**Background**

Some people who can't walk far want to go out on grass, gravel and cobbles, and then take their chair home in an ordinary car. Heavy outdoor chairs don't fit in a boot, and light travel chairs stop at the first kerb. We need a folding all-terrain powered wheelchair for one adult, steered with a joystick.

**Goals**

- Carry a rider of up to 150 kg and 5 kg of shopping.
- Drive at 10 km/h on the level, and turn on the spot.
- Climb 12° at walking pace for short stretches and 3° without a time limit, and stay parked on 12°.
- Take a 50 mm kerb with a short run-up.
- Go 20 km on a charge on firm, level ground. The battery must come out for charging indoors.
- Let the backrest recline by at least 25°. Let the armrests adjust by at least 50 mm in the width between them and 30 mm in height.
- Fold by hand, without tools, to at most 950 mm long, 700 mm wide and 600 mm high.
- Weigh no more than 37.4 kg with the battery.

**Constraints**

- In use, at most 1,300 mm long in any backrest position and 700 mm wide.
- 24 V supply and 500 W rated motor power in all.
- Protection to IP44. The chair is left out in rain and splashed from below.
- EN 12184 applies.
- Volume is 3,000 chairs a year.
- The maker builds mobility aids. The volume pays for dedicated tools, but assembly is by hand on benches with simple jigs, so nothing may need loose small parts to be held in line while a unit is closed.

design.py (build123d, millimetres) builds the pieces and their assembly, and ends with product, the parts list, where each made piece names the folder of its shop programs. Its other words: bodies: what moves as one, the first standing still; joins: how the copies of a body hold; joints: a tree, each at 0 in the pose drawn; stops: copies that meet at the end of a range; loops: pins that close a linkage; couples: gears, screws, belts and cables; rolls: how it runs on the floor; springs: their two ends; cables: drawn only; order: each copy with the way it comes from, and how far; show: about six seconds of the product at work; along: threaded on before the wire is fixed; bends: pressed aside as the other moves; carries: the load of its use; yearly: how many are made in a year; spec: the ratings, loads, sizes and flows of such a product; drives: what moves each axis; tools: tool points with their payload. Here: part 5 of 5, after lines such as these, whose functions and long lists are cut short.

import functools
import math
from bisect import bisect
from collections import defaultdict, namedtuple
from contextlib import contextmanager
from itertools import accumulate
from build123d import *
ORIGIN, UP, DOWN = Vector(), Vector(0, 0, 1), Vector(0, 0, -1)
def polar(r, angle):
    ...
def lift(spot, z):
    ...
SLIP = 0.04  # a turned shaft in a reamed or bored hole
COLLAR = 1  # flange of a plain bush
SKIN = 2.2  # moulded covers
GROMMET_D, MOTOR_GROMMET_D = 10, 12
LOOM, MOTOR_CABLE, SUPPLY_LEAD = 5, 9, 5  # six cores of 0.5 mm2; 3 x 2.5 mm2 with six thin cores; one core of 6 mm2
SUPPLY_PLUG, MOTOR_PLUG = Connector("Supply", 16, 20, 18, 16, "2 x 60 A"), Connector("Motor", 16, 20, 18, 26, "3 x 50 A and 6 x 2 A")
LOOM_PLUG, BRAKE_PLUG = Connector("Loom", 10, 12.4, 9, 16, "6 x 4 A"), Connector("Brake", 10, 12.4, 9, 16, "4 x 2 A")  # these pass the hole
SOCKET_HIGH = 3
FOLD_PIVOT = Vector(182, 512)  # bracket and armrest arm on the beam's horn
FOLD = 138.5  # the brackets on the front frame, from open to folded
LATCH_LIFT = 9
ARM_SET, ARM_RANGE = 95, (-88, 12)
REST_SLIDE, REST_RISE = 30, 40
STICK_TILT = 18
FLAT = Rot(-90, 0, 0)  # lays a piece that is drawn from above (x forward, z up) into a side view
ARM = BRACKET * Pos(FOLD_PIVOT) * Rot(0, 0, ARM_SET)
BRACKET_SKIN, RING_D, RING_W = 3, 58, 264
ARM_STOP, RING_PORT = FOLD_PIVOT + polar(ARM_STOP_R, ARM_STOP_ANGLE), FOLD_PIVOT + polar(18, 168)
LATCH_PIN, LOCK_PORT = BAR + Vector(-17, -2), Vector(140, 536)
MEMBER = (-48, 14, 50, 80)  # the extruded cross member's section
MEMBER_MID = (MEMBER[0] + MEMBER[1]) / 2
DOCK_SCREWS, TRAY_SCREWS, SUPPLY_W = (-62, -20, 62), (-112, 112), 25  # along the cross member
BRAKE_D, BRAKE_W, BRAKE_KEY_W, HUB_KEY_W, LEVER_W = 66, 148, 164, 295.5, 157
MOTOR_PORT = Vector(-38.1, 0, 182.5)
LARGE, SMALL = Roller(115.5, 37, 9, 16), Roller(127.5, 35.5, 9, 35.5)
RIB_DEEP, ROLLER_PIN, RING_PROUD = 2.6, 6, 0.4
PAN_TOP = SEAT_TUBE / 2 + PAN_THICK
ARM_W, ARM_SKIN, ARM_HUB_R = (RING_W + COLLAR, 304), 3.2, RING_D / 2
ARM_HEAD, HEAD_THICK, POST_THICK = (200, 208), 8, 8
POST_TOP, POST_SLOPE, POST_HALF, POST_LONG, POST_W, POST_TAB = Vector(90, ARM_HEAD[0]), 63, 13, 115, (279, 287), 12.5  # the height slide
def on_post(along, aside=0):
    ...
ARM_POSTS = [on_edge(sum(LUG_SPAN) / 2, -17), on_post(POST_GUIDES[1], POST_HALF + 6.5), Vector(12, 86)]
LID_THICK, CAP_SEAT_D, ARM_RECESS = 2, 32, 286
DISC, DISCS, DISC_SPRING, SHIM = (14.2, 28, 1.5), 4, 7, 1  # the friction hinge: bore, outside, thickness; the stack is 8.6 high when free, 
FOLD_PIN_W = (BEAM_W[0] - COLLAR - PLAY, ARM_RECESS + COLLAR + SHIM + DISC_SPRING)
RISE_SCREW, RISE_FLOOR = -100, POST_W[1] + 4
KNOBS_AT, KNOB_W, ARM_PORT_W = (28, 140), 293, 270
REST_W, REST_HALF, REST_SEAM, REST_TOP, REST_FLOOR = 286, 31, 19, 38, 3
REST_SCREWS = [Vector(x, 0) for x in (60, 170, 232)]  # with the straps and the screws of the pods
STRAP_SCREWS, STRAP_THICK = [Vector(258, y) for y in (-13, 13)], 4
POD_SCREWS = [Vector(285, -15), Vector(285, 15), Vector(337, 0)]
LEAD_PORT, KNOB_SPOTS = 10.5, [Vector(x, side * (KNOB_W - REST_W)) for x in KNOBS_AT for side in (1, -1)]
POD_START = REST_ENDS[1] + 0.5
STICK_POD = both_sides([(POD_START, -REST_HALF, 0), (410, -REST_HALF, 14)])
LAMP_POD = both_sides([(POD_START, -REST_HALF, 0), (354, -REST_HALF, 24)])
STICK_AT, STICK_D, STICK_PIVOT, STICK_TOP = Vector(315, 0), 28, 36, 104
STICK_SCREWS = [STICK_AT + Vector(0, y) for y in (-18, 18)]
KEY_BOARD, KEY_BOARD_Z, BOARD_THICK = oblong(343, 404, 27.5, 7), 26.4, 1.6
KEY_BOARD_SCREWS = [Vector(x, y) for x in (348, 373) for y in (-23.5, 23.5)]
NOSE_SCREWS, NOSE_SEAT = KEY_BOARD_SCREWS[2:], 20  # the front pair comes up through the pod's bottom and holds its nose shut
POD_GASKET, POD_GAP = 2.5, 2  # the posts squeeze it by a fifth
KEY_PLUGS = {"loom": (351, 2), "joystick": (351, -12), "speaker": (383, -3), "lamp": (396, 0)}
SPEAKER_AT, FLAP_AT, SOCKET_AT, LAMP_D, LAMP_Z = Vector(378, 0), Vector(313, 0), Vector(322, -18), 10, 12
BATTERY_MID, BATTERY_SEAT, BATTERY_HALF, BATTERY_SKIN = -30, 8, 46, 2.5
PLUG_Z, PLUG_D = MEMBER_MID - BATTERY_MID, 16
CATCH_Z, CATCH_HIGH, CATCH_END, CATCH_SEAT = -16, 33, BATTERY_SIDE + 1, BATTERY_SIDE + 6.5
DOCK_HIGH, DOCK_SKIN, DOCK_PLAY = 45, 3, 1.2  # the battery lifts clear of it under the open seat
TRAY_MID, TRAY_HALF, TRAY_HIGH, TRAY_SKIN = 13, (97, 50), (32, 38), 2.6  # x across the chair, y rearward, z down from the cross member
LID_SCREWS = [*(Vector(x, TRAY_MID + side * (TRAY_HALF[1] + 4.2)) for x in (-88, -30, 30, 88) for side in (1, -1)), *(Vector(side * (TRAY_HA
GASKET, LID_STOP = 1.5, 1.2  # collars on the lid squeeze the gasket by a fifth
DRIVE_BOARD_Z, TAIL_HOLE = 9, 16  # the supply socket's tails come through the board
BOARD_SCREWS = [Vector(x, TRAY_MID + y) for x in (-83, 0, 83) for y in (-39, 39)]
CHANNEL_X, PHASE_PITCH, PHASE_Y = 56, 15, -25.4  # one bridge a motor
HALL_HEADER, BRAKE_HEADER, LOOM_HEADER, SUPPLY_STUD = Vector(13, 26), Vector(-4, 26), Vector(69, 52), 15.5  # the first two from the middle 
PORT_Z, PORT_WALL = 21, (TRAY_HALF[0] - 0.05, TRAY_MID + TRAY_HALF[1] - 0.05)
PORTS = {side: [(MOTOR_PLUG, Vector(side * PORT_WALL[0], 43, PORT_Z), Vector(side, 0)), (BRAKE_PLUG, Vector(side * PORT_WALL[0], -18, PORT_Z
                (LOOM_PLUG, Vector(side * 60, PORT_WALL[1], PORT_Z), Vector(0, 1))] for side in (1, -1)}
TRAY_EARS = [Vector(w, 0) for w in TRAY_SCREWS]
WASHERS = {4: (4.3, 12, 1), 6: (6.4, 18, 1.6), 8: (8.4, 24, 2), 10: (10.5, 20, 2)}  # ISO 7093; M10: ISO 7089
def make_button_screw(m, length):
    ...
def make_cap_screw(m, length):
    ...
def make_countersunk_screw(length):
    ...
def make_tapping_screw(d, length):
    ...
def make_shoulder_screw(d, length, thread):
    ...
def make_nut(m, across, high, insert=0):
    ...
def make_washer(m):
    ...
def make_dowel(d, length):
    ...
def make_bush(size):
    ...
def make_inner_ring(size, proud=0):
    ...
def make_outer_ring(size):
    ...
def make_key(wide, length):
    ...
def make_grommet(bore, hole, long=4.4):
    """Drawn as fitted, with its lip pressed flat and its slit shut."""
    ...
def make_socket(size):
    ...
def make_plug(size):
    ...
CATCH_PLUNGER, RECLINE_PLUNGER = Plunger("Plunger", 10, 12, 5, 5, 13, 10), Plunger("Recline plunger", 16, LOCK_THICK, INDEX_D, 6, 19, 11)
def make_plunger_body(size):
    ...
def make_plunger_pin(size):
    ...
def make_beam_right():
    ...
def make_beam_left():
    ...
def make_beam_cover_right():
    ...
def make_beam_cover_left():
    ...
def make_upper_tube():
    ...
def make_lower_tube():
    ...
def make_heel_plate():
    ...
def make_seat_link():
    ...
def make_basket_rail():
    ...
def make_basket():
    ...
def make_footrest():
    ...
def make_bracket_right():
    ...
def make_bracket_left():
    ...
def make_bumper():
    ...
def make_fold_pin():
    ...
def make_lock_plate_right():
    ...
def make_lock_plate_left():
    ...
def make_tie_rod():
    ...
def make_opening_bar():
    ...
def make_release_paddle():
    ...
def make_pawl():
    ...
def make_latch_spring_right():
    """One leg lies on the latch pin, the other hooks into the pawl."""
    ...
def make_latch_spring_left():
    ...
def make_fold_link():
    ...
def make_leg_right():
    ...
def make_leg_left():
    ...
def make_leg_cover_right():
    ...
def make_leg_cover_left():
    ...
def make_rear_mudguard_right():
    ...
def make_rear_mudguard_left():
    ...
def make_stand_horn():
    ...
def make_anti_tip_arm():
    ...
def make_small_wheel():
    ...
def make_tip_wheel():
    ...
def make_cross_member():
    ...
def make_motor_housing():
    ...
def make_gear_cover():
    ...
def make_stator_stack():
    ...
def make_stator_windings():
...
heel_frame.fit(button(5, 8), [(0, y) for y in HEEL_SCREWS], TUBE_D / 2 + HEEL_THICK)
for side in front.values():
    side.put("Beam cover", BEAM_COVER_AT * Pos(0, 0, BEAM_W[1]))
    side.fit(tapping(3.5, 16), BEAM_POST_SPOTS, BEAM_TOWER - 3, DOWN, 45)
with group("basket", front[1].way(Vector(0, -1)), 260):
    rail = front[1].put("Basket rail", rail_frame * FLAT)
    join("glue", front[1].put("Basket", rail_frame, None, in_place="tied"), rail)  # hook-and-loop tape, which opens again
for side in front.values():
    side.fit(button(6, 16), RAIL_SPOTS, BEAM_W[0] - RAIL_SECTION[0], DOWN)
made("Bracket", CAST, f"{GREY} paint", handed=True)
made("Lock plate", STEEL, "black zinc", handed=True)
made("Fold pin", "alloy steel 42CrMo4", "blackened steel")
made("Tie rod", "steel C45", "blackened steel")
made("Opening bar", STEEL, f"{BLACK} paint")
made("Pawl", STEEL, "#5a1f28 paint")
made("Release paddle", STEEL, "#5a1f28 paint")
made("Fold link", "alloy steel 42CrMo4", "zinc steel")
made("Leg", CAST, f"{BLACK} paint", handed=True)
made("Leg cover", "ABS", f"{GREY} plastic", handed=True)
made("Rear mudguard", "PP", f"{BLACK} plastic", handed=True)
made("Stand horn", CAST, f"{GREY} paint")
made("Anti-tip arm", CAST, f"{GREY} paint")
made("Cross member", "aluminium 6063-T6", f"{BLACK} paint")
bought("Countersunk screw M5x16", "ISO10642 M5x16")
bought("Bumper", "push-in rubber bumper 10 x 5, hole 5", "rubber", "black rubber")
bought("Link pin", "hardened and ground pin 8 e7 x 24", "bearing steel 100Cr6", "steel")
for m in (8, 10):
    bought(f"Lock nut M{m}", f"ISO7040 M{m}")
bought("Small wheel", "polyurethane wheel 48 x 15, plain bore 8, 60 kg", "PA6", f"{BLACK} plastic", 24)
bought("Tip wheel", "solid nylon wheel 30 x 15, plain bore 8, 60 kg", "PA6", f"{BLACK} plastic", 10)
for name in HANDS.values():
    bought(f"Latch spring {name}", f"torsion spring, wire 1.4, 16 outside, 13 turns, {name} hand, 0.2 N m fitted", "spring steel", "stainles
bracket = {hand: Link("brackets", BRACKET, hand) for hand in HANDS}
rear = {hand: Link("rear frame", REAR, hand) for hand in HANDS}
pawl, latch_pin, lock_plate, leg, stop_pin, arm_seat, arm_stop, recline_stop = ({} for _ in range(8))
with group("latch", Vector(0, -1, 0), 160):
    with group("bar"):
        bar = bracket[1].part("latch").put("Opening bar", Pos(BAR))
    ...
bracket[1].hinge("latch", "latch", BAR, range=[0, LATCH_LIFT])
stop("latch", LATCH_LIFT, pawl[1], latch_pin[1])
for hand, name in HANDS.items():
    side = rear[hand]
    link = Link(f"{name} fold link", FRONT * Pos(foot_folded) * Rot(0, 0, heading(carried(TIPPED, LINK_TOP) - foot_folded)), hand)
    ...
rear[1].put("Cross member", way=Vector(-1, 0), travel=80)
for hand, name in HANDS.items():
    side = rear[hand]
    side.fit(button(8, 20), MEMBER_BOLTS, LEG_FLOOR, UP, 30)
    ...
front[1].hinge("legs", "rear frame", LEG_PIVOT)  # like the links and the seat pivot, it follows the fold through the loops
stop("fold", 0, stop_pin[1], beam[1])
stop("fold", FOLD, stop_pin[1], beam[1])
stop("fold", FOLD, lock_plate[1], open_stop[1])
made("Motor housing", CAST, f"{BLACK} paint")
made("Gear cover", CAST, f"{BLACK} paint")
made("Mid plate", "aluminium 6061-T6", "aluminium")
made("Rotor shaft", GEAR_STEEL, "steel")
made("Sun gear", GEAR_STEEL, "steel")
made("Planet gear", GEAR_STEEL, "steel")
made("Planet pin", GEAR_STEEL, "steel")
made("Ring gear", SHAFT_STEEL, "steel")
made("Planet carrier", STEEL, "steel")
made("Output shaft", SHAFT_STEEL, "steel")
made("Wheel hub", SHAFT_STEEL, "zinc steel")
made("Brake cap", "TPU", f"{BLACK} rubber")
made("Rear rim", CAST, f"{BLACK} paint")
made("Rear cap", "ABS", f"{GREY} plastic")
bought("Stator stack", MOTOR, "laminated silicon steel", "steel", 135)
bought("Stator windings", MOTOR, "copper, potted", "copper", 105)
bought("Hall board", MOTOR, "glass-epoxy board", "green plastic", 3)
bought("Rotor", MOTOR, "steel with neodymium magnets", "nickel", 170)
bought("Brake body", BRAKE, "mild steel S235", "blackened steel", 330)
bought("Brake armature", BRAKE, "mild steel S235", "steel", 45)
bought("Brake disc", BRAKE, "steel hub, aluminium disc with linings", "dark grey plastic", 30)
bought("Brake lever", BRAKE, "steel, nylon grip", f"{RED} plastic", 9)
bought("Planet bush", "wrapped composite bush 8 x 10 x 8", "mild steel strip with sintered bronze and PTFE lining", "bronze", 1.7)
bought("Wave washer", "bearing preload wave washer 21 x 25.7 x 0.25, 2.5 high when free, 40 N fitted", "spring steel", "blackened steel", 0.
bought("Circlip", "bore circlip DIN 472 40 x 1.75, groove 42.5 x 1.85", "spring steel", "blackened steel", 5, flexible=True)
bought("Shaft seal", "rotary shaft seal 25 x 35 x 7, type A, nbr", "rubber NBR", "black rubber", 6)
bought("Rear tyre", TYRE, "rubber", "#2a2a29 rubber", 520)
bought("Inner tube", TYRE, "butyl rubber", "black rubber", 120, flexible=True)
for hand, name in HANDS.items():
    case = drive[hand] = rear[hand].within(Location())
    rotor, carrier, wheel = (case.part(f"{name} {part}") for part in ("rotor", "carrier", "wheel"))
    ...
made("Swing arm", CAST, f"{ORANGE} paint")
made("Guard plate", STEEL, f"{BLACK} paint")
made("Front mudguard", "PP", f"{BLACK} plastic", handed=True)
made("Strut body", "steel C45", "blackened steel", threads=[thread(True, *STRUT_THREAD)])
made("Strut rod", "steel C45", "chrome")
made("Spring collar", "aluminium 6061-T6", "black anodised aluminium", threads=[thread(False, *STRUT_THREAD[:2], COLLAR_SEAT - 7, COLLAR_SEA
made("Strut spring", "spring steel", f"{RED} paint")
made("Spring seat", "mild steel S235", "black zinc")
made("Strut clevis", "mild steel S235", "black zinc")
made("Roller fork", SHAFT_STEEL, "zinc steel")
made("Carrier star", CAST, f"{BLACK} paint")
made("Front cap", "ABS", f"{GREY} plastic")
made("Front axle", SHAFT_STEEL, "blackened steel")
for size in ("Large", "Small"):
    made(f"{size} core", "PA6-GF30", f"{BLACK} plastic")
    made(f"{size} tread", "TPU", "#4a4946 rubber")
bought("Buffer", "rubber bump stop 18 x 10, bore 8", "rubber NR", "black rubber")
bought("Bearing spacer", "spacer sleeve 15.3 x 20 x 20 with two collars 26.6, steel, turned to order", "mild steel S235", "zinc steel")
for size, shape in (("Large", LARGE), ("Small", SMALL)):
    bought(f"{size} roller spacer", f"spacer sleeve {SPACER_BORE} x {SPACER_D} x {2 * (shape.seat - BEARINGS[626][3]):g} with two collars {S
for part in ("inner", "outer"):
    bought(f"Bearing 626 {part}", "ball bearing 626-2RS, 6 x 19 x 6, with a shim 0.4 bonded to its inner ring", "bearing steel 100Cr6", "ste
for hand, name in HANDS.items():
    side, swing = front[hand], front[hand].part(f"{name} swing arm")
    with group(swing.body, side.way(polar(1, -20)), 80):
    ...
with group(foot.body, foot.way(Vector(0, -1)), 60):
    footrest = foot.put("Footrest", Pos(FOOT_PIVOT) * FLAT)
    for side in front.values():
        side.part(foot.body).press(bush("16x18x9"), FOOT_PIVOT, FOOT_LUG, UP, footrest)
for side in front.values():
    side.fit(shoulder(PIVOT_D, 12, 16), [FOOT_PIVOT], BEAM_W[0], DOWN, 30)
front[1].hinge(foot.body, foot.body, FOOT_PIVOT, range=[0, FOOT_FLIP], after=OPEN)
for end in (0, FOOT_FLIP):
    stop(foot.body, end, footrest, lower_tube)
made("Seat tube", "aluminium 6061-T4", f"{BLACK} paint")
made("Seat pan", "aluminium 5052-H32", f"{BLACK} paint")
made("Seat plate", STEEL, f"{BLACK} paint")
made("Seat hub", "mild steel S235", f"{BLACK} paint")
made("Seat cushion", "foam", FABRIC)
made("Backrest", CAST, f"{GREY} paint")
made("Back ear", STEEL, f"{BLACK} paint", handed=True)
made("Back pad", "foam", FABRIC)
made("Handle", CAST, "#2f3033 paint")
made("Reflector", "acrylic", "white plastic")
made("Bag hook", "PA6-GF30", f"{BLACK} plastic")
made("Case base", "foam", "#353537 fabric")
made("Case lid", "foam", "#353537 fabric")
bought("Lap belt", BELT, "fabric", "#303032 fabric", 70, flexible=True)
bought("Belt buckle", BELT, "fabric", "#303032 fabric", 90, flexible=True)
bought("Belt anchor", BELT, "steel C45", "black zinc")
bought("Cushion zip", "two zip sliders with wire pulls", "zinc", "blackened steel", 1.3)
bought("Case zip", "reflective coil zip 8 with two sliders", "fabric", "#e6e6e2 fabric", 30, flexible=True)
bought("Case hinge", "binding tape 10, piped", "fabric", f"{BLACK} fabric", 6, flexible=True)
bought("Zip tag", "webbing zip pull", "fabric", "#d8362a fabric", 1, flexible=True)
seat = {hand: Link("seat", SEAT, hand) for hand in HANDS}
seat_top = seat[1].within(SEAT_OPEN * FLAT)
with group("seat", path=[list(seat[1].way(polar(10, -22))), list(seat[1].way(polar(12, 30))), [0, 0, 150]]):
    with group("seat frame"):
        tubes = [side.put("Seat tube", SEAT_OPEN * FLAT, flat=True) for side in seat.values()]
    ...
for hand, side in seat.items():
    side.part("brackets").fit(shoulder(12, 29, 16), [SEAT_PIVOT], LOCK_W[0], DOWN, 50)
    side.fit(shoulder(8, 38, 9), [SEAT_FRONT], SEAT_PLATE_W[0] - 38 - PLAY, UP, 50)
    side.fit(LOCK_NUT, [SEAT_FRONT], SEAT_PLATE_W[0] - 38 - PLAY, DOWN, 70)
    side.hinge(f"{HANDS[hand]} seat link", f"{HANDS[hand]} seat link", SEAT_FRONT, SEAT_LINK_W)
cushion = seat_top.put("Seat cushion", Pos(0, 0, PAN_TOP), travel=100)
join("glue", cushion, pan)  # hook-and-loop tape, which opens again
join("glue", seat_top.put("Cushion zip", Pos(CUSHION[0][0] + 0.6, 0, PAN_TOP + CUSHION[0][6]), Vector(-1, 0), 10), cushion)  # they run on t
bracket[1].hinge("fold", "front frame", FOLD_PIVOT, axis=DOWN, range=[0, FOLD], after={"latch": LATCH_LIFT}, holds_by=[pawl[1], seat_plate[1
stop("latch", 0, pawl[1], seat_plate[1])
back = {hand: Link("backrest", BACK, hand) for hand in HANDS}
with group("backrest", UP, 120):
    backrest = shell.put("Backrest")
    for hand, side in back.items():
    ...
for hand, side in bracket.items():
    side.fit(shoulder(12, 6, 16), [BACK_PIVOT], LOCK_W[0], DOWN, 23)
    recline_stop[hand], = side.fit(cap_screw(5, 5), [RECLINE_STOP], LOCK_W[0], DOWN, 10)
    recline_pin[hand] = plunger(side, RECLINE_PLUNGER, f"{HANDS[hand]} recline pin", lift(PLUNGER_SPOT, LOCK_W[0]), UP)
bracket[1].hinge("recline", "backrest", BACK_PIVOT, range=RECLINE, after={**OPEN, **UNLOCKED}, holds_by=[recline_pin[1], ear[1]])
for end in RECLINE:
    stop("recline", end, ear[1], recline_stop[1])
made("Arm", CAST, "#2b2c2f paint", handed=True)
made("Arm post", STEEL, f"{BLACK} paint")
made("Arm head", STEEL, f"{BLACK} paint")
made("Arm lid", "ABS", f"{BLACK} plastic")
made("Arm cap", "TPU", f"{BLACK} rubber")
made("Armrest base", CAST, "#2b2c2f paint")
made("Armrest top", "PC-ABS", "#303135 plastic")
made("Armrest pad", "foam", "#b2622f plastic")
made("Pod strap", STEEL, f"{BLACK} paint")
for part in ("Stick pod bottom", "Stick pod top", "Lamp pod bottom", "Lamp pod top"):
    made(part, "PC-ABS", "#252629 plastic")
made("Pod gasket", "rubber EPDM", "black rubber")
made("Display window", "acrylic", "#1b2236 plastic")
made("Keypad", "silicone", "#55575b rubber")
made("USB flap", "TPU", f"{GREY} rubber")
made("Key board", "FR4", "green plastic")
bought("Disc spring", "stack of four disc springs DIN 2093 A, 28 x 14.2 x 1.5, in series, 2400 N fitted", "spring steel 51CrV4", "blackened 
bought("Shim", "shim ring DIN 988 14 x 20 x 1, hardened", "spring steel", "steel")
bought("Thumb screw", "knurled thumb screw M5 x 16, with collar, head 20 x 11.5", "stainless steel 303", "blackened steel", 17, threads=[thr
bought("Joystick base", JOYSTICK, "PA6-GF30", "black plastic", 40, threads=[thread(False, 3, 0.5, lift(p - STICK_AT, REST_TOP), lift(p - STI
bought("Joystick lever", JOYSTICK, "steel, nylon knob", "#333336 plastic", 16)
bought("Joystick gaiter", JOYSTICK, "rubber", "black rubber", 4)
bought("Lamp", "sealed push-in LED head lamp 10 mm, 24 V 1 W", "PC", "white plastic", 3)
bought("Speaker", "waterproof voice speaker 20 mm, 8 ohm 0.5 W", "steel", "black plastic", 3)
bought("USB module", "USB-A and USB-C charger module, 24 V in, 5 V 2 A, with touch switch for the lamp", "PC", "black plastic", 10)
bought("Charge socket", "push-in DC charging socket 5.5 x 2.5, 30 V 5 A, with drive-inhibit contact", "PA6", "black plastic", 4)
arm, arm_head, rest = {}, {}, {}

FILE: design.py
for hand, name in HANDS.items():
    side = arm[hand] = Link(f"{name} arm", ARM, hand)
    head = arm_head[hand] = side.part(f"{name} arm head")
    top = rest[hand] = side.within(Pos(0, ARM_HEAD[1], REST_W) * FLAT, f"{name} armrest")
    with group(side.body, side.way(UP), 40):
        casting = side.put("Arm")
        friction = side.press(bush("14x16x11"), ORIGIN, ARM_W[0], DOWN, casting)
        side.press(bush("14x16x11"), ORIGIN, ARM_RECESS, UP, casting)
        with group(head.body, side.way(DOWN), 40):
            post_copy = head.put("Arm post", Pos(0, 0, sum(POST_W) / 2), flat=True)
            head_copy = head.put("Arm head", Pos(0, sum(ARM_HEAD) / 2) * FLAT, Vector(0, 1), flat=True)
            head.press("Long grommet", (POST_TOP.X, ARM_HEAD[0]), ARM_PORT_W, Vector(0, -1), head_copy, 9)
        join("weld", head_copy, post_copy)  # through the slot, dressed flush
        head.fit(washer(6), [on_post(RISE_SCREW)], RISE_FLOOR, UP, 30)
        rise_screw, = head.fit(button(6, 12), [on_post(RISE_SCREW)], RISE_FLOOR + WASHERS[6][2], UP, 30)
        side.put("Arm lid", Pos(0, 0, ARM_W[0] - LID_THICK / 2), DOWN, flat=True)
        side.fit(button(4, 10), ARM_POSTS, ARM_W[0] - LID_THICK, DOWN)
        with group(top.body, top.way(UP), 30):
            base = top.put("Armrest base")
            top.put("Pod strap", Pos(0, 0, -STRAP_THICK / 2), DOWN)
            top.fit(button(4, 10), STRAP_SCREWS, -STRAP_THICK, DOWN)
            pod, points = ("Stick", STICK_POD) if hand > 0 else ("Lamp", LAMP_POD)
            with group(f"{pod} pod bottom", top.way(Vector(1, 0)), 90):
                bottom = top.put(f"{pod} pod bottom")
                inlet = socket(top, LOOM_PLUG, Vector(POD_START + 0.1, 0, LEAD_PORT), Vector(-1, 0), bottom)
                join("snap", top.put("Lamp", facing(Vector(points[1][0], 0, LAMP_Z), Vector(1, 0)), Vector(1, 0), 15), bottom)
                if hand > 0:
                    join("glue", top.put("Speaker", Pos(lift(SPEAKER_AT, SKIN))), bottom)
                    join("glue", top.put("Pod gasket", Pos(0, 0, REST_SEAM + POD_GASKET / 2)), bottom)  # self-adhesive
                else:
                    join("snap", bottom, *top.fit("Charge socket", [SOCKET_AT], 0, DOWN))
            with group(f"{pod} pod top", top.way(UP)):
                lid = top.put(f"{pod} pod top")
                if hand > 0:
                    stick = [link.lay(f"Joystick {part}", Pos(STICK_AT)) for link, part in ((top, "base"), (top.part("joystick"), "lever"), (top, "gaiter"))]
                    step(stick, top.way(UP), 30)
                    top.fit(button(3, 5), STICK_SCREWS, REST_TOP - SKIN, DOWN, 25)
                    join("glue", top.put("Display window", Pos(0, 0, REST_TOP - 0.5)), lid)
                    top.put("Keypad", way=DOWN)
                    top.put("Key board", Pos(0, 0, KEY_BOARD_Z), DOWN)
                    top.fit(tapping(2.2, 6.5), KEY_BOARD_SCREWS[:2], KEY_BOARD_Z, DOWN)
                else:
                    join("glue", top.put("USB module", Pos(lift(FLAP_AT, REST_TOP - SKIN)), DOWN), lid)
                    join("press", top.put("USB flap", Pos(lift(FLAP_AT, REST_TOP))), lid)  # plugged in, and peeled open by its tab
            top.fit(tapping(3.5, 32), POD_SCREWS, -STRAP_THICK, DOWN, 35)
            if hand > 0:
                top.fit(tapping(2.2, 13), NOSE_SCREWS, NOSE_SEAT, DOWN, 35)
            plug(top, LOOM_PLUG, *inlet)
            lid = top.put("Armrest top")
            top.fit(tapping(3.5, 16), REST_SCREWS, REST_SEAM - 4, DOWN, 35)
            join("glue", top.put("Armrest pad", Pos(0, 0, REST_TOP - 1)), lid)
        knobs = [side.part(top.body).put("Thumb screw", facing(Vector(x, ARM_HEAD[0], KNOB_W), Vector(0, -1)), Vector(0, -1), 18) for x in KNOBS_AT]
    bracket[hand].fit("Shim", [FOLD_PIVOT], ARM_RECESS + COLLAR, UP, 30)
    bracket[hand].fit("Disc spring", [FOLD_PIVOT], ARM_RECESS + COLLAR + SHIM, UP, 30)  # it presses the inner bush's flange onto the bracket
    bracket[hand].fit(washer(8), [FOLD_PIVOT], FOLD_PIN_W[1], UP, 30)
    bracket[hand].fit(button(8, 12), [FOLD_PIVOT], FOLD_PIN_W[1] + WASHERS[8][2], UP, 30)
    join("press", side.put("Arm cap"), casting)
    bracket[hand].hinge(side.body, side.body, FOLD_PIVOT, ARM_W[0], range=list(ARM_RANGE), after=OPEN, holds_by=[arm_seat[hand], friction])
    side.slide(head.body, head.body, polar(1, POST_SLOPE), REST_RISE, lift(POST_TOP, POST_W[1]), holds_by=[post_copy, casting])
    head.slide(top.body, top.body, DOWN, REST_SLIDE, Vector(POST_TOP.X, ARM_HEAD[1], REST_W), holds_by=[knobs[0], head_copy])
    for end, other in zip(ARM_RANGE, (arm_seat[hand], arm_stop[hand])):
        stop(side.body, end, casting, other)
    for end in (0, REST_SLIDE):
        stop(top.body, end, knobs[0], head_copy)
    for end in (0, REST_RISE):
        stop(head.body, end, rise_screw, casting)
JOINTS.append({"name": "joystick", "type": "ball", "on": rest[1].body, "moves": "joystick", "at": rest[1].point(STICK_AT, STICK_PIVOT), "axis": list(rest[1].way(UP)),
               "range": [-STICK_TILT, STICK_TILT], "holds_by": stick[1::-1]})  # its own spring centres it, and the lever does not twist
BENDS.append([stick[2], stick[1]])

# ---- Battery and controller
made("Battery front", "PC-ABS V0", f"{BLACK} plastic")
made("Battery back", "PC-ABS V0", f"{BLACK} plastic")
made("Battery dock", "PA6-GF30", f"{BLACK} plastic")
made("Controller tray", CAST, f"{BLACK} paint")
made("Controller gasket", "rubber EPDM", "black rubber")
made("Controller lid", "PC-ABS V0", f"{BLACK} plastic")
made("Drive board", "FR4", "green plastic")
bought("Cell pack", "lithium-ion pack 7S8P 18650, 25.2 V 20 Ah 60 A, with protection board, thermistor and 60 A fuse", "lithium-ion cells", "#2a5fae plastic", 2750)
bought("Battery plug", "keyed blind-mate battery plug, two poles, 60 A, IP65 when mated", "PA6, copper", "yellow plastic", 10)
bought("Dock socket", "keyed blind-mate battery socket, two poles, 60 A, IP65 when mated", "PA6, copper", "yellow plastic", 10)
bought("Thermal pad", "silicone gap pad 42 x 15 x 6, 3 W/m K", "silicone", "#7fa7c9 rubber")

dock = rear[1].within(Location(Plane((BATTERY_MID, MEMBER[3], 0), (0, 0, 1), (0, 1, 0))))
with group("dock", dock.way(UP), 30):
    moulding = dock.put("Battery dock")
    join("snap", moulding, *dock.fit("Dock socket", [(SUPPLY_W, PLUG_Z)], DOCK_SKIN, UP, 60))
dock.fit(button(5, 8), [(w, PLUG_Z) for w in DOCK_SCREWS], DOCK_SKIN, UP, 60)
tray = rear[1].within(Location(Plane((MEMBER_MID, MEMBER[2], 0), (0, 0, 1), (0, -1, 0))))
with group("controller", tray.way(UP), 30):  # built, tested and sealed on the bench
    casting = tray.put("Controller tray")
    join("glue", casting, *tray.fit("Thermal pad", [(x, 0) for x in (-CHANNEL_X, CHANNEL_X)], 0, UP, 45))  # they only cling, and are squeezed under the board
    tray.put("Drive board", Pos(0, 0, DRIVE_BOARD_Z))
    tray.fit(button(3, 6), BOARD_SCREWS, DRIVE_BOARD_Z + BOARD_THICK, UP, 40)
    outlets = [(size, *socket(tray, size, at, way, casting)) for size, at, way in [(SUPPLY_PLUG, ORIGIN, DOWN), *PORTS[1], *PORTS[-1]]]
    tray.put("Controller gasket", Pos(0, 0, TRAY_HIGH[1] + GASKET / 2), travel=10)
    tray.put("Controller lid", Pos(0, 0, TRAY_HIGH[1] + LID_STOP), travel=10)
    tray.fit(button(3, 8), LID_SCREWS, TRAY_HIGH[1] + LID_STOP + 2.5)
    plug(tray, *outlets[0])  # it hangs out of the cross member on the dock's leads, whose slack goes back into the hollow
tray.fit(cap_screw(5, 45), TRAY_EARS, TRAY_HIGH[1], UP, 47)
for outlet in outlets[1:]:
    plug(tray, *outlet)
battery = rear[1].within(Location(Plane((BATTERY_MID, MEMBER[3] + BATTERY_SEAT, 0), (0, 1, 0), (1, 0, 0))), "battery")
with group("battery", dock.way(UP), 60):
    battery_back = battery.put("Battery back")
    join("glue", battery.put("Cell pack", travel=60), battery_back)
    with group("battery front", battery.way(UP), 60):
        battery_front = battery.put("Battery front")
        join("snap", battery.put("Battery plug", facing(Vector(0, SUPPLY_W, PLUG_Z), Vector(-1, 0)), Vector(-1, 0), 15), battery_front)
    join("weld", battery_front, battery_back)  # ultrasonic
dock.put("Thin nut M10x1", facing(Vector(CATCH_SEAT, CATCH_Z, CATCH_HIGH), Vector(1, 0)), Vector(1, 0), 10)
catch = plunger(dock, CATCH_PLUNGER, "battery catch", Vector(CATCH_END, CATCH_Z, CATCH_HIGH), Vector(1, 0))
dock.slide("battery", "battery", UP, DOCK_HIGH, comes_out=True, after={"battery catch": CATCH_PLUNGER.travel}, holds_by=[catch, battery_back])
stop("battery", 0, battery_back, moulding)

# Supply: the cell pack gives 24 V and 60 A through its fuse, the dock and the supply plug to the drive board (two leads of 6 mm2).
# The power key has a wire of its own to a latch on the drive board. Off, with no processor between, it takes the supply from
# all else: both main relays open and both brakes close. It is the chair's stop; switched off, the chair draws 0.04 mA.
# Either motor's processor can also drop both relays and the brakes' feed, and does so if the other, or the key board, falls silent.
# The drive board makes 12 V 0.5 A for its gate drivers and 5 V 0.3 A for its logic and the Hall sensors.
# Each motor: a precharged three-phase bridge behind a 40 A relay, by its motor cable (three phases, Hall sensors, thermistor).
# It gives 13 A rated and 46 A peak in the windings, and takes at most 30 A from the pack: the peak torque holds up to 5 km/h.
# Letting go of the stick slows the chair on its motors, and the brakes close once it stands. Going downhill on a full pack,
# the speed is cut back from 29.4 V, and at 32 V the bridges short the windings, which then take the energy.
# Each brake: 24 V 0.4 A through a 1 A fuse and a low-side switch that is read back, by its brake cable, which also brings back the release switch.
# The right loom takes 24 V, CAN and the key's wire to the key board, which feeds the joystick (5 V), the display, the speaker and the lamp.
# The left loom takes 24 V 2 A to the USB module and the lamp, and brings 29.4 V 3 A and the inhibit line from the charging socket.
# Each loom is a finished lead: its plug goes through the bare holes, and the slit grommets go in round it afterwards.
# The motor's lead goes through the housing with its contacts crimped on, and these then latch into the plug. Both boards are lacquered.
X, Y = Vector(1, 0), Vector(0, 1)
board = DRIVE_BOARD_Z + BOARD_THICK
for aside, colour in ((1, "red rubber"), (-1, "black rubber")):
    cable(SUPPLY_LEAD, battery.run(((13, SUPPLY_W + aside * 36, 30), (-1, -aside * 2, -0.3)), ((7, SUPPLY_W + aside * 12, 22), (0, -aside, -1)), ((9.2, SUPPLY_W + aside * 3, PLUG_Z), (-0.3, -aside, -1))), finish=colour)
    cable(SUPPLY_LEAD, tray.run(((SUPPLY_W, aside * 3, MEMBER[2] - MEMBER[3] + 4), UP), ((SUPPLY_W - 10, aside * 3, -12), -X), ((SUPPLY_PLUG.plug / 2, aside * 3, -12), -X)), finish=colour)
    cable(SUPPLY_LEAD, tray.run(((0, aside * 3, 7.5), UP), ((0, aside * 5, board + 8), (0, aside, 2)), ((0, aside * SUPPLY_STUD, board + 9), (0, aside, -1))), finish=colour)
for hand in HANDS:
    side = rear[hand]
    (motor_in, motor_out), (brake_in, brake_out), (loom_in, loom_out) = ((at - way * 7.5, at + way * (SOCKET_HIGH + size.long)) for size, at, way in PORTS[hand])
    for k in (-1, 0, 1):  # the sockets' tails: ring lugs on the screw terminals, small plugs on the headers
        x = hand * (CHANNEL_X + k * PHASE_PITCH)
        cable(3, tray.run((motor_in + Y * -3.2 * k, -X * hand), ((x + hand * 4, 10, PORT_Z + 8), -Y), ((x, PHASE_Y, board + 6), (0, -1, -1))), finish="blue rubber")
    cable(3, tray.run((motor_in + DOWN * 4, -X * hand), (lift(X * hand * CHANNEL_X + HALL_HEADER, board + 8), DOWN)))
    cable(3, tray.run((brake_in, -X * hand), ((hand * 80, 4, PORT_Z + 1), Y), (lift(X * hand * CHANNEL_X + BRAKE_HEADER, board + 8), DOWN)))
    cable(3, tray.run((loom_in, -Y), ((hand * LOOM_HEADER.X, LOOM_HEADER.Y, board + 9), DOWN)))
    cable(MOTOR_CABLE, tray.run((motor_out, X * hand)), side.run(((-70, 14, 162), (-0.2, -0.6, 1)), ((-58, 2, MOTOR_PORT.Z), (1, -0.2, 0.2)), (MOTOR_PORT - X * 5, X), (MOTOR_PORT + X * 5, X)))
    cable(LOOM, tray.run((brake_out, X * hand)), side.run(((0, 43, 142), (0, 0.3, 1)), ((0, BRAKE_D / 2, LEVER_W + 3), -Y)))
    cable(LOOM, tray.run((loom_out, Y)),
          side.run(((-104, 45, 100), (0.3, 0.6, 1)), ((-52, 100, 205), (0.3, 1, 0.6)), ((-38, 160, 228), Y), ((-56, 245, 202), (-0.4, 1, -0.2))),
          front[hand].run(((92, 464, 210), (1, 0.6, 0.1))),
          bracket[hand].run(((129, 499, 213), (0, 1, 0)), (lift(LOCK_PORT, 222), UP), (lift(LOCK_PORT, 234), UP), ((150, 528, 242), (1, -0.8, 0.3)), (lift(RING_PORT, RING_W - 8), UP), (lift(RING_PORT, RING_W), UP)),
          arm[hand].run(((0, 40, 268.5), (0.4, 1, 0)), ((16, 66, 268.5), (0.7, 1, 0)), ((34, 95, ARM_PORT_W), (0.6, 1, 0)), ((74, 150, ARM_PORT_W), (0.6, 1, 0))),
          arm_head[hand].run(((POST_TOP.X, ARM_HEAD[1] - 2, ARM_PORT_W), Y)),
          rest[hand].run(((125, 14 * hand, 22), X), ((226, 12 * hand, 14), X), ((POD_START - SOCKET_HIGH - LOOM_PLUG.long, 0, LEAD_PORT), X)))
    end = lift(KEY_PLUGS["loom"], KEY_BOARD_Z) if hand > 0 else (FLAP_AT.X, 0, REST_TOP - SKIN - 16)
    cable(3, rest[hand].run(((POD_START + 7.5, 0, LEAD_PORT), X), *([((322, 12, 9), X)] if hand > 0 else []), (end, UP)))
cable(2.5, rest[1].run(((STICK_AT.X, -8, 16), DOWN), ((338, -14, 10), X), (lift(KEY_PLUGS["joystick"], KEY_BOARD_Z), UP)))
cable(2.2, rest[1].run((lift(SPEAKER_AT, SKIN + 4), UP), (lift(KEY_PLUGS["speaker"], KEY_BOARD_Z), UP)))  # the speaker's twin lead
for aside, colour in ((1, "red rubber"), (-1, "black rubber")):
    cable(1.2, rest[1].run(((STICK_POD[1][0] - 9, aside, LAMP_Z), -X), (lift(KEY_PLUGS["lamp"], KEY_BOARD_Z) + Y * aside, UP)), finish=colour)
    cable(1.2, rest[-1].run(((LAMP_POD[1][0] - 9, 0, LAMP_Z + aside), (-1, 2, 0)), ((334, 10, 18 + aside), -X), ((FLAP_AT.X + 10, 6, 24 + aside), -X)), finish=colour)
cable(3, rest[-1].run((lift(SOCKET_AT, 14), UP), ((FLAP_AT.X, -10, 26), Y)))


if __name__ == "__main__":
    assembly = Compound(children=[
        *copies("Beam right", make_beam_right()),  # Beam right
        *copies("Upper tube", make_upper_tube()),  # Upper tube
        *copies("Lower tube", make_lower_tube()),  # Lower tube
        *copies("Seat link", make_seat_link()),  # Seat link
        *copies("Beam left", make_beam_left()),  # Beam left
        *copies("Heel plate", make_heel_plate()),  # Heel plate
        *copies("Beam cover right", make_beam_cover_right()),  # Beam cover right
        *copies("Beam cover left", make_beam_cover_left()),  # Beam cover left
        *copies("Basket rail", make_basket_rail()),  # Basket rail
        *copies("Opening bar", make_opening_bar()),  # Opening bar
        *copies("Pawl", make_pawl()),  # Pawl
        *copies("Release paddle", make_release_paddle()),  # Release paddle
        *copies("Tie rod", make_tie_rod()),  # Tie rod
        *copies("Lock plate right", make_lock_plate_right()),  # Lock plate right
        *copies("Lock plate left", make_lock_plate_left()),  # Lock plate left
        *copies("Leg right", make_leg_right()),  # Leg right
        *copies("Stand horn", make_stand_horn()),  # Stand horn
        *copies("Leg cover right", make_leg_cover_right()),  # Leg cover right
        *copies("Rear mudguard right", make_rear_mudguard_right()),  # Rear mudguard right
        *copies("Fold link", make_fold_link()),  # Fold link
        *copies("Leg left", make_leg_left()),  # Leg left
        *copies("Leg cover left", make_leg_cover_left()),  # Leg cover left
        *copies("Rear mudguard left", make_rear_mudguard_left()),  # Rear mudguard left
        *copies("Cross member", make_cross_member()),  # Cross member
        *copies("Anti-tip arm", make_anti_tip_arm()),  # Anti-tip arm
        *copies("Bracket right", make_bracket_right()),  # Bracket right
        *copies("Bracket left", make_bracket_left()),  # Bracket left
        *copies("Fold pin", make_fold_pin()),  # Fold pin
        *copies("Motor housing", make_motor_housing()),  # Motor housing
        *copies("Rotor shaft", make_rotor_shaft()),  # Rotor shaft
        *copies("Mid plate", make_mid_plate()),  # Mid plate
        *copies("Ring gear", make_ring_gear()),  # Ring gear
        *copies("Sun gear", make_sun_gear()),  # Sun gear
        *copies("Planet carrier", make_planet_carrier()),  # Planet carrier
        *copies("Planet gear", make_planet_gear()),  # Planet gear
        *copies("Planet pin", make_planet_pin()),  # Planet pin
        *copies("Gear cover", make_gear_cover()),  # Gear cover
        *copies("Output shaft", make_output_shaft()),  # Output shaft
        *copies("Wheel hub", make_wheel_hub()),  # Wheel hub
        *copies("Brake cap", make_brake_cap()),  # Brake cap
        *copies("Rear rim", make_rear_rim()),  # Rear rim
        *copies("Rear cap", make_rear_cap()),  # Rear cap
        *copies("Swing arm", make_swing_arm()),  # Swing arm
        *copies("Guard plate", make_guard_plate()),  # Guard plate
        *copies("Strut body", make_strut_body()),  # Strut body
        *copies("Spring collar", make_spring_collar()),  # Spring collar
        *copies("Strut spring", make_strut_spring()),  # Strut spring
        *copies("Strut rod", make_strut_rod()),  # Strut rod
        *copies("Spring seat", make_spring_seat()),  # Spring seat
        *copies("Strut clevis", make_strut_clevis()),  # Strut clevis
        *copies("Front mudguard right", make_front_mudguard_right()),  # Front mudguard right
        *copies("Large core", make_large_core()),  # Large core
        *copies("Large tread", make_large_tread()),  # Large tread
        *copies("Roller fork", make_roller_fork()),  # Roller fork
        *copies("Small core", make_small_core()),  # Small core
        *copies("Small tread", make_small_tread()),  # Small tread
        *copies("Carrier star", make_carrier_star()),  # Carrier star
        *copies("Front axle", make_front_axle()),  # Front axle
        *copies("Front cap", make_front_cap()),  # Front cap
        *copies("Front mudguard left", make_front_mudguard_left()),  # Front mudguard left
        *copies("Footrest", make_footrest()),  # Footrest
        *copies("Seat tube", make_seat_tube()),  # Seat tube
        *copies("Seat pan", make_seat_pan()),  # Seat pan
        *copies("Seat plate", make_seat_plate()),  # Seat plate
        *copies("Seat hub", make_seat_hub()),  # Seat hub
        *copies("Seat cushion", make_seat_cushion()),  # Seat cushion
        *copies("Backrest", make_backrest()),  # Backrest
        *copies("Back ear right", make_back_ear_right()),  # Back ear right
        *copies("Back ear left", make_back_ear_left()),  # Back ear left
        *copies("Handle", make_handle()),  # Handle
        *copies("Reflector", make_reflector()),  # Reflector
        *copies("Bag hook", make_bag_hook()),  # Bag hook
        *copies("Case base", make_case_base()),  # Case base
        *copies("Case lid", make_case_lid()),  # Case lid
        *copies("Back pad", make_back_pad()),  # Back pad
        *copies("Arm right", make_arm_right()),  # Arm right
        *copies("Arm post", make_arm_post()),  # Arm post
        *copies("Arm head", make_arm_head()),  # Arm head
        *copies("Arm lid", make_arm_lid()),  # Arm lid
        *copies("Armrest base", make_armrest_base()),  # Armrest base
        *copies("Armrest top", make_armrest_top()),  # Armrest top
        *copies("Armrest pad", make_armrest_pad()),  # Armrest pad
        *copies("Pod strap", make_pod_strap()),  # Pod strap
        *copies("Stick pod bottom", make_stick_pod_bottom()),  # Stick pod bottom
        *copies("Pod gasket", make_pod_gasket()),  # Pod gasket
        *copies("Stick pod top", make_stick_pod_top()),  # Stick pod top
        *copies("Display window", make_display_window()),  # Display window
        *copies("Keypad", make_keypad()),  # Keypad
        *copies("Key board", make_key_board()),  # Key board
        *copies("Arm cap", make_arm_cap()),  # Arm cap
        *copies("Arm left", make_arm_left()),  # Arm left
        *copies("Lamp pod bottom", make_lamp_pod_bottom()),  # Lamp pod bottom
        *copies("Lamp pod top", make_lamp_pod_top()),  # Lamp pod top
        *copies("USB flap", make_usb_flap()),  # USB flap
        *copies("Controller tray", make_controller_tray()),  # Controller tray
        *copies("Drive board", make_drive_board()),  # Drive board
        *copies("Controller gasket", make_controller_gasket()),  # Controller gasket
        *copies("Controller lid", make_controller_lid()),  # Controller lid
        *copies("Battery dock", make_battery_dock()),  # Battery dock
        *copies("Battery back", make_battery_back()),  # Battery back
        *copies("Battery front", make_battery_front()),  # Battery front
        *copies("Basket", make_basket()),  # Basket
        *copies("Battery plug", make_battery_plug()),  # Battery plug
        *copies("Bearing 3203 inner", make_inner_ring(3203)),  # Bearing 3203 inner
        *copies("Bearing 3203 outer", make_outer_ring(3203)),  # Bearing 3203 outer
        *copies("Bearing 6000 inner", make_inner_ring(6000)),  # Bearing 6000 inner
        *copies("Bearing 6000 outer", make_outer_ring(6000)),  # Bearing 6000 outer
        *copies("Bearing 6002 inner", make_inner_ring(6002)),  # Bearing 6002 inner
        *copies("Bearing 6002 outer", make_outer_ring(6002)),  # Bearing 6002 outer
        *copies("Bearing 626 inner", make_inner_ring(626, RING_PROUD)),  # Bearing 626 inner
        *copies("Bearing 626 outer", make_outer_ring(626)),  # Bearing 626 outer
        *copies("Bearing spacer", make_bearing_spacer()),  # Bearing spacer
        *copies("Large roller spacer", make_roller_spacer(LARGE)),  # Large roller spacer
        *copies("Small roller spacer", make_roller_spacer(SMALL)),  # Small roller spacer
        *copies("Belt anchor", make_belt_anchor()),  # Belt anchor
        *copies("Belt buckle", make_belt_buckle()),  # Belt buckle
        *copies("Brake armature", make_brake_armature()),  # Brake armature
        *copies("Brake body", make_brake_body()),  # Brake body
        *copies("Brake disc", make_brake_disc()),  # Brake disc
        *copies("Brake lever", make_brake_lever()),  # Brake lever
        *copies("Brake plug", make_plug(BRAKE_PLUG)),  # Brake plug
        *copies("Brake socket", make_socket(BRAKE_PLUG)),  # Brake socket
        *copies("Buffer", make_buffer()),  # Buffer
        *copies("Bumper", make_bumper()),  # Bumper
        *copies("Bush 12x14x5.5", make_bush("12x14x5.5")),  # Bush 12x14x5.5
        *copies("Bush 12x14x9", make_bush("12x14x9")),  # Bush 12x14x9
        *copies("Bush 14x16x11", make_bush("14x16x11")),  # Bush 14x16x11
        *copies("Bush 16x18x9", make_bush("16x18x9")),  # Bush 16x18x9
        *copies("Bush 20x23x14", make_bush("20x23x14")),  # Bush 20x23x14
        *copies("Bush 8x10x5.5", make_bush("8x10x5.5")),  # Bush 8x10x5.5
        *copies("Bush 8x10x7.5", make_bush("8x10x7.5")),  # Bush 8x10x7.5
        *copies("Button screw M10x25", make_button_screw(10, 25)),  # Button screw M10x25
        *copies("Button screw M3x5", make_button_screw(3, 5)),  # Button screw M3x5
        *copies("Button screw M3x6", make_button_screw(3, 6)),  # Button screw M3x6
        *copies("Button screw M3x8", make_button_screw(3, 8)),  # Button screw M3x8
        *copies("Button screw M4x10", make_button_screw(4, 10)),  # Button screw M4x10
        *copies("Button screw M4x8", make_button_screw(4, 8)),  # Button screw M4x8
        *copies("Button screw M5x12", make_button_screw(5, 12)),  # Button screw M5x12
        *copies("Button screw M5x16", make_button_screw(5, 16)),  # Button screw M5x16
        *copies("Button screw M5x8", make_button_screw(5, 8)),  # Button screw M5x8
        *copies("Button screw M6x12", make_button_screw(6, 12)),  # Button screw M6x12
        *copies("Button screw M6x16", make_button_screw(6, 16)),  # Button screw M6x16
        *copies("Button screw M6x35", make_button_screw(6, 35)),  # Button screw M6x35
        *copies("Button screw M6x40", make_button_screw(6, 40)),  # Button screw M6x40
        *copies("Button screw M8x12", make_button_screw(8, 12)),  # Button screw M8x12
        *copies("Button screw M8x16", make_button_screw(8, 16)),  # Button screw M8x16
        *copies("Button screw M8x20", make_button_screw(8, 20)),  # Button screw M8x20
        *copies("Cap screw M4x30", make_cap_screw(4, 30)),  # Cap screw M4x30
        *copies("Cap screw M5x45", make_cap_screw(5, 45)),  # Cap screw M5x45
        *copies("Cap screw M5x5", make_cap_screw(5, 5)),  # Cap screw M5x5
        *copies("Cap screw M6x25", make_cap_screw(6, 25)),  # Cap screw M6x25
        *copies("Case hinge", make_case_hinge()),  # Case hinge
        *copies("Case zip", make_case_zip()),  # Case zip
        *copies("Cell pack", make_cell_pack()),  # Cell pack
        *copies("Charge socket", make_charge_socket()),  # Charge socket
        *copies("Circlip", make_circlip()),  # Circlip
        *copies("Countersunk screw M5x16", make_countersunk_screw(16)),  # Countersunk screw M5x16
        *copies("Cushion zip", make_cushion_zip()),  # Cushion zip
        *copies("Disc spring", make_disc_spring()),  # Disc spring
        *copies("Dock socket", make_dock_socket()),  # Dock socket
        *copies("Dowel pin 5x32", make_dowel(5, 32)),  # Dowel pin 5x32
        *copies("Dowel pin 6x45", make_dowel(6, 45)),  # Dowel pin 6x45
        *copies("Dowel pin 6x80", make_dowel(6, 80)),  # Dowel pin 6x80
        *copies("Grommet 5", make_grommet(LOOM, GROMMET_D)),  # Grommet 5

        *copies("Grommet 9", make_grommet(MOTOR_CABLE, MOTOR_GROMMET_D)),  # Grommet 9
        *copies("Hall board", make_hall_board()),  # Hall board
        *copies("Hardened pin 10x35", make_dowel(10, 35)),  # Hardened pin 10x35
        *copies("Hardened pin 12x20", make_dowel(12, 20)),  # Hardened pin 12x20
        *copies("Hardened pin 16x45", make_dowel(16, 45)),  # Hardened pin 16x45
        *copies("Inner tube", make_inner_tube()),  # Inner tube
        *copies("Joystick base", make_joystick_base()),  # Joystick base
        *copies("Joystick gaiter", make_joystick_gaiter()),  # Joystick gaiter
        *copies("Joystick lever", make_joystick_lever()),  # Joystick lever
        *copies("Key 3x10", make_key(3, 10)),  # Key 3x10
        *copies("Key 5x16", make_key(5, 16)),  # Key 5x16
        *copies("Lamp", make_lamp()),  # Lamp
        *copies("Lap belt", make_lap_belt()),  # Lap belt
        *copies("Latch spring left", make_latch_spring_left()),  # Latch spring left
        *copies("Latch spring right", make_latch_spring_right()),  # Latch spring right
        *copies("Link pin", make_dowel(8 - SLIP, 24)),  # Link pin
        *copies("Lock nut M10", make_nut(10, 16, 8.4, 3)),  # Lock nut M10
        *copies("Lock nut M6", make_nut(6, 10, 5.2, 1.8)),  # Lock nut M6
        *copies("Lock nut M8", make_nut(8, 13, 6.8, 2.4)),  # Lock nut M8
        *copies("Long grommet", make_grommet(LOOM, GROMMET_D, HEAD_THICK - 0.1)),  # Long grommet
        *copies("Loom plug", make_plug(LOOM_PLUG)),  # Loom plug
        *copies("Loom socket", make_socket(LOOM_PLUG)),  # Loom socket
        *copies("Motor plug", make_plug(MOTOR_PLUG)),  # Motor plug
        *copies("Motor socket", make_socket(MOTOR_PLUG)),  # Motor socket
        *copies("Planet bush", make_planet_bush()),  # Planet bush
        *copies("Plunger body", make_plunger_body(CATCH_PLUNGER)),  # Plunger body
        *copies("Plunger pin", make_plunger_pin(CATCH_PLUNGER)),  # Plunger pin
        *copies("Rear tyre", make_rear_tyre()),  # Rear tyre
        *copies("Recline plunger body", make_plunger_body(RECLINE_PLUNGER)),  # Recline plunger body
        *copies("Recline plunger pin", make_plunger_pin(RECLINE_PLUNGER)),  # Recline plunger pin
        *copies("Rotor", make_rotor()),  # Rotor
        *copies("Shaft seal", make_shaft_seal()),  # Shaft seal
        *copies("Shim", make_shim()),  # Shim
        *copies("Shoulder screw 12x29", make_shoulder_screw(12, 29, 16)),  # Shoulder screw 12x29
        *copies("Shoulder screw 12x34", make_shoulder_screw(12, 34, 14)),  # Shoulder screw 12x34
        *copies("Shoulder screw 12x5", make_shoulder_screw(12, 5, 14)),  # Shoulder screw 12x5
        *copies("Shoulder screw 12x6", make_shoulder_screw(12, 6, 16)),  # Shoulder screw 12x6
        *copies("Shoulder screw 16x12", make_shoulder_screw(16, 12, 16)),  # Shoulder screw 16x12
        *copies("Shoulder screw 16x45", make_shoulder_screw(16, 45, 16)),  # Shoulder screw 16x45
        *copies("Shoulder screw 8x15", make_shoulder_screw(8, 15, 9)),  # Shoulder screw 8x15
        *copies("Shoulder screw 8x23", make_shoulder_screw(8, 23, 9)),  # Shoulder screw 8x23
        *copies("Shoulder screw 8x38", make_shoulder_screw(8, 38, 9)),  # Shoulder screw 8x38
        *copies("Small wheel", make_small_wheel()),  # Small wheel
        *copies("Speaker", make_speaker()),  # Speaker
        *copies("Stator stack", make_stator_stack()),  # Stator stack
        *copies("Stator windings", make_stator_windings()),  # Stator windings
        *copies("Supply plug", make_plug(SUPPLY_PLUG)),  # Supply plug
        *copies("Supply socket", make_socket(SUPPLY_PLUG)),  # Supply socket
        *copies("Tapping screw 2.2x13", make_tapping_screw(2.2, 13)),  # Tapping screw 2.2x13
        *copies("Tapping screw 2.2x6.5", make_tapping_screw(2.2, 6.5)),  # Tapping screw 2.2x6.5
        *copies("Tapping screw 3.5x16", make_tapping_screw(3.5, 16)),  # Tapping screw 3.5x16
        *copies("Tapping screw 3.5x32", make_tapping_screw(3.5, 32)),  # Tapping screw 3.5x32
        *copies("Thermal pad", make_thermal_pad()),  # Thermal pad
        *copies("Thin nut M10x1", make_nut(10, 16, 5)),  # Thin nut M10x1
        *copies("Thumb screw", make_thumb_screw()),  # Thumb screw
        *copies("Tip wheel", make_tip_wheel()),  # Tip wheel
        *copies("USB module", make_usb_module()),  # USB module
        *copies("Washer M10", make_washer(10)),  # Washer M10
        *copies("Washer M4", make_washer(4)),  # Washer M4
        *copies("Washer M6", make_washer(6)),  # Washer M6
        *copies("Washer M8", make_washer(8)),  # Washer M8
        *copies("Wave washer", make_wave_washer()),  # Wave washer
        *copies("Zip tag", make_zip_tag()),  # Zip tag
    ])

product = {
    "name": "Folding all-terrain powered wheelchair",
    "yearly": 3000,
    "pieces": PIECES,
    "bodies": dict(BODIES),
    "joins": JOINS,
    "joints": JOINTS,
    "stops": STOPS,
    "loops": LOOPS,
    "couples": COUPLES,
    "springs": SPRINGS,
    "bends": BENDS,
    "cables": CABLES,
    "drives": DRIVES,
    "rolls": {"along": [0, 1, 0], "wheels": ROLLING},
    "order": ORDER[0],
    "tools": [{"on": cushion, "at": seat_top.point((-110, 0, PAN_TOP + 62)), "payload_kg": 150}],
    "carries": [{"on": [cushion], "newtons": 1500}],
    "show": [
        {"move": {"latch": LATCH_LIFT}, "seconds": 0.3},
        {"move": {"fold": FOLD}, "seconds": 1.8},
        {"move": {"latch": 0, "right arm": ARM_RANGE[0], "left arm": ARM_RANGE[0]}, "seconds": 0.9},
        {"move": {"joystick.tilt": 15, "roll": 900}, "light": True, "seconds": 2.8},
    ],
    "spec": {"grams": 37400, "size": [855, 640, None], "volts": 24, "watts": 500, "ip": 44},
}
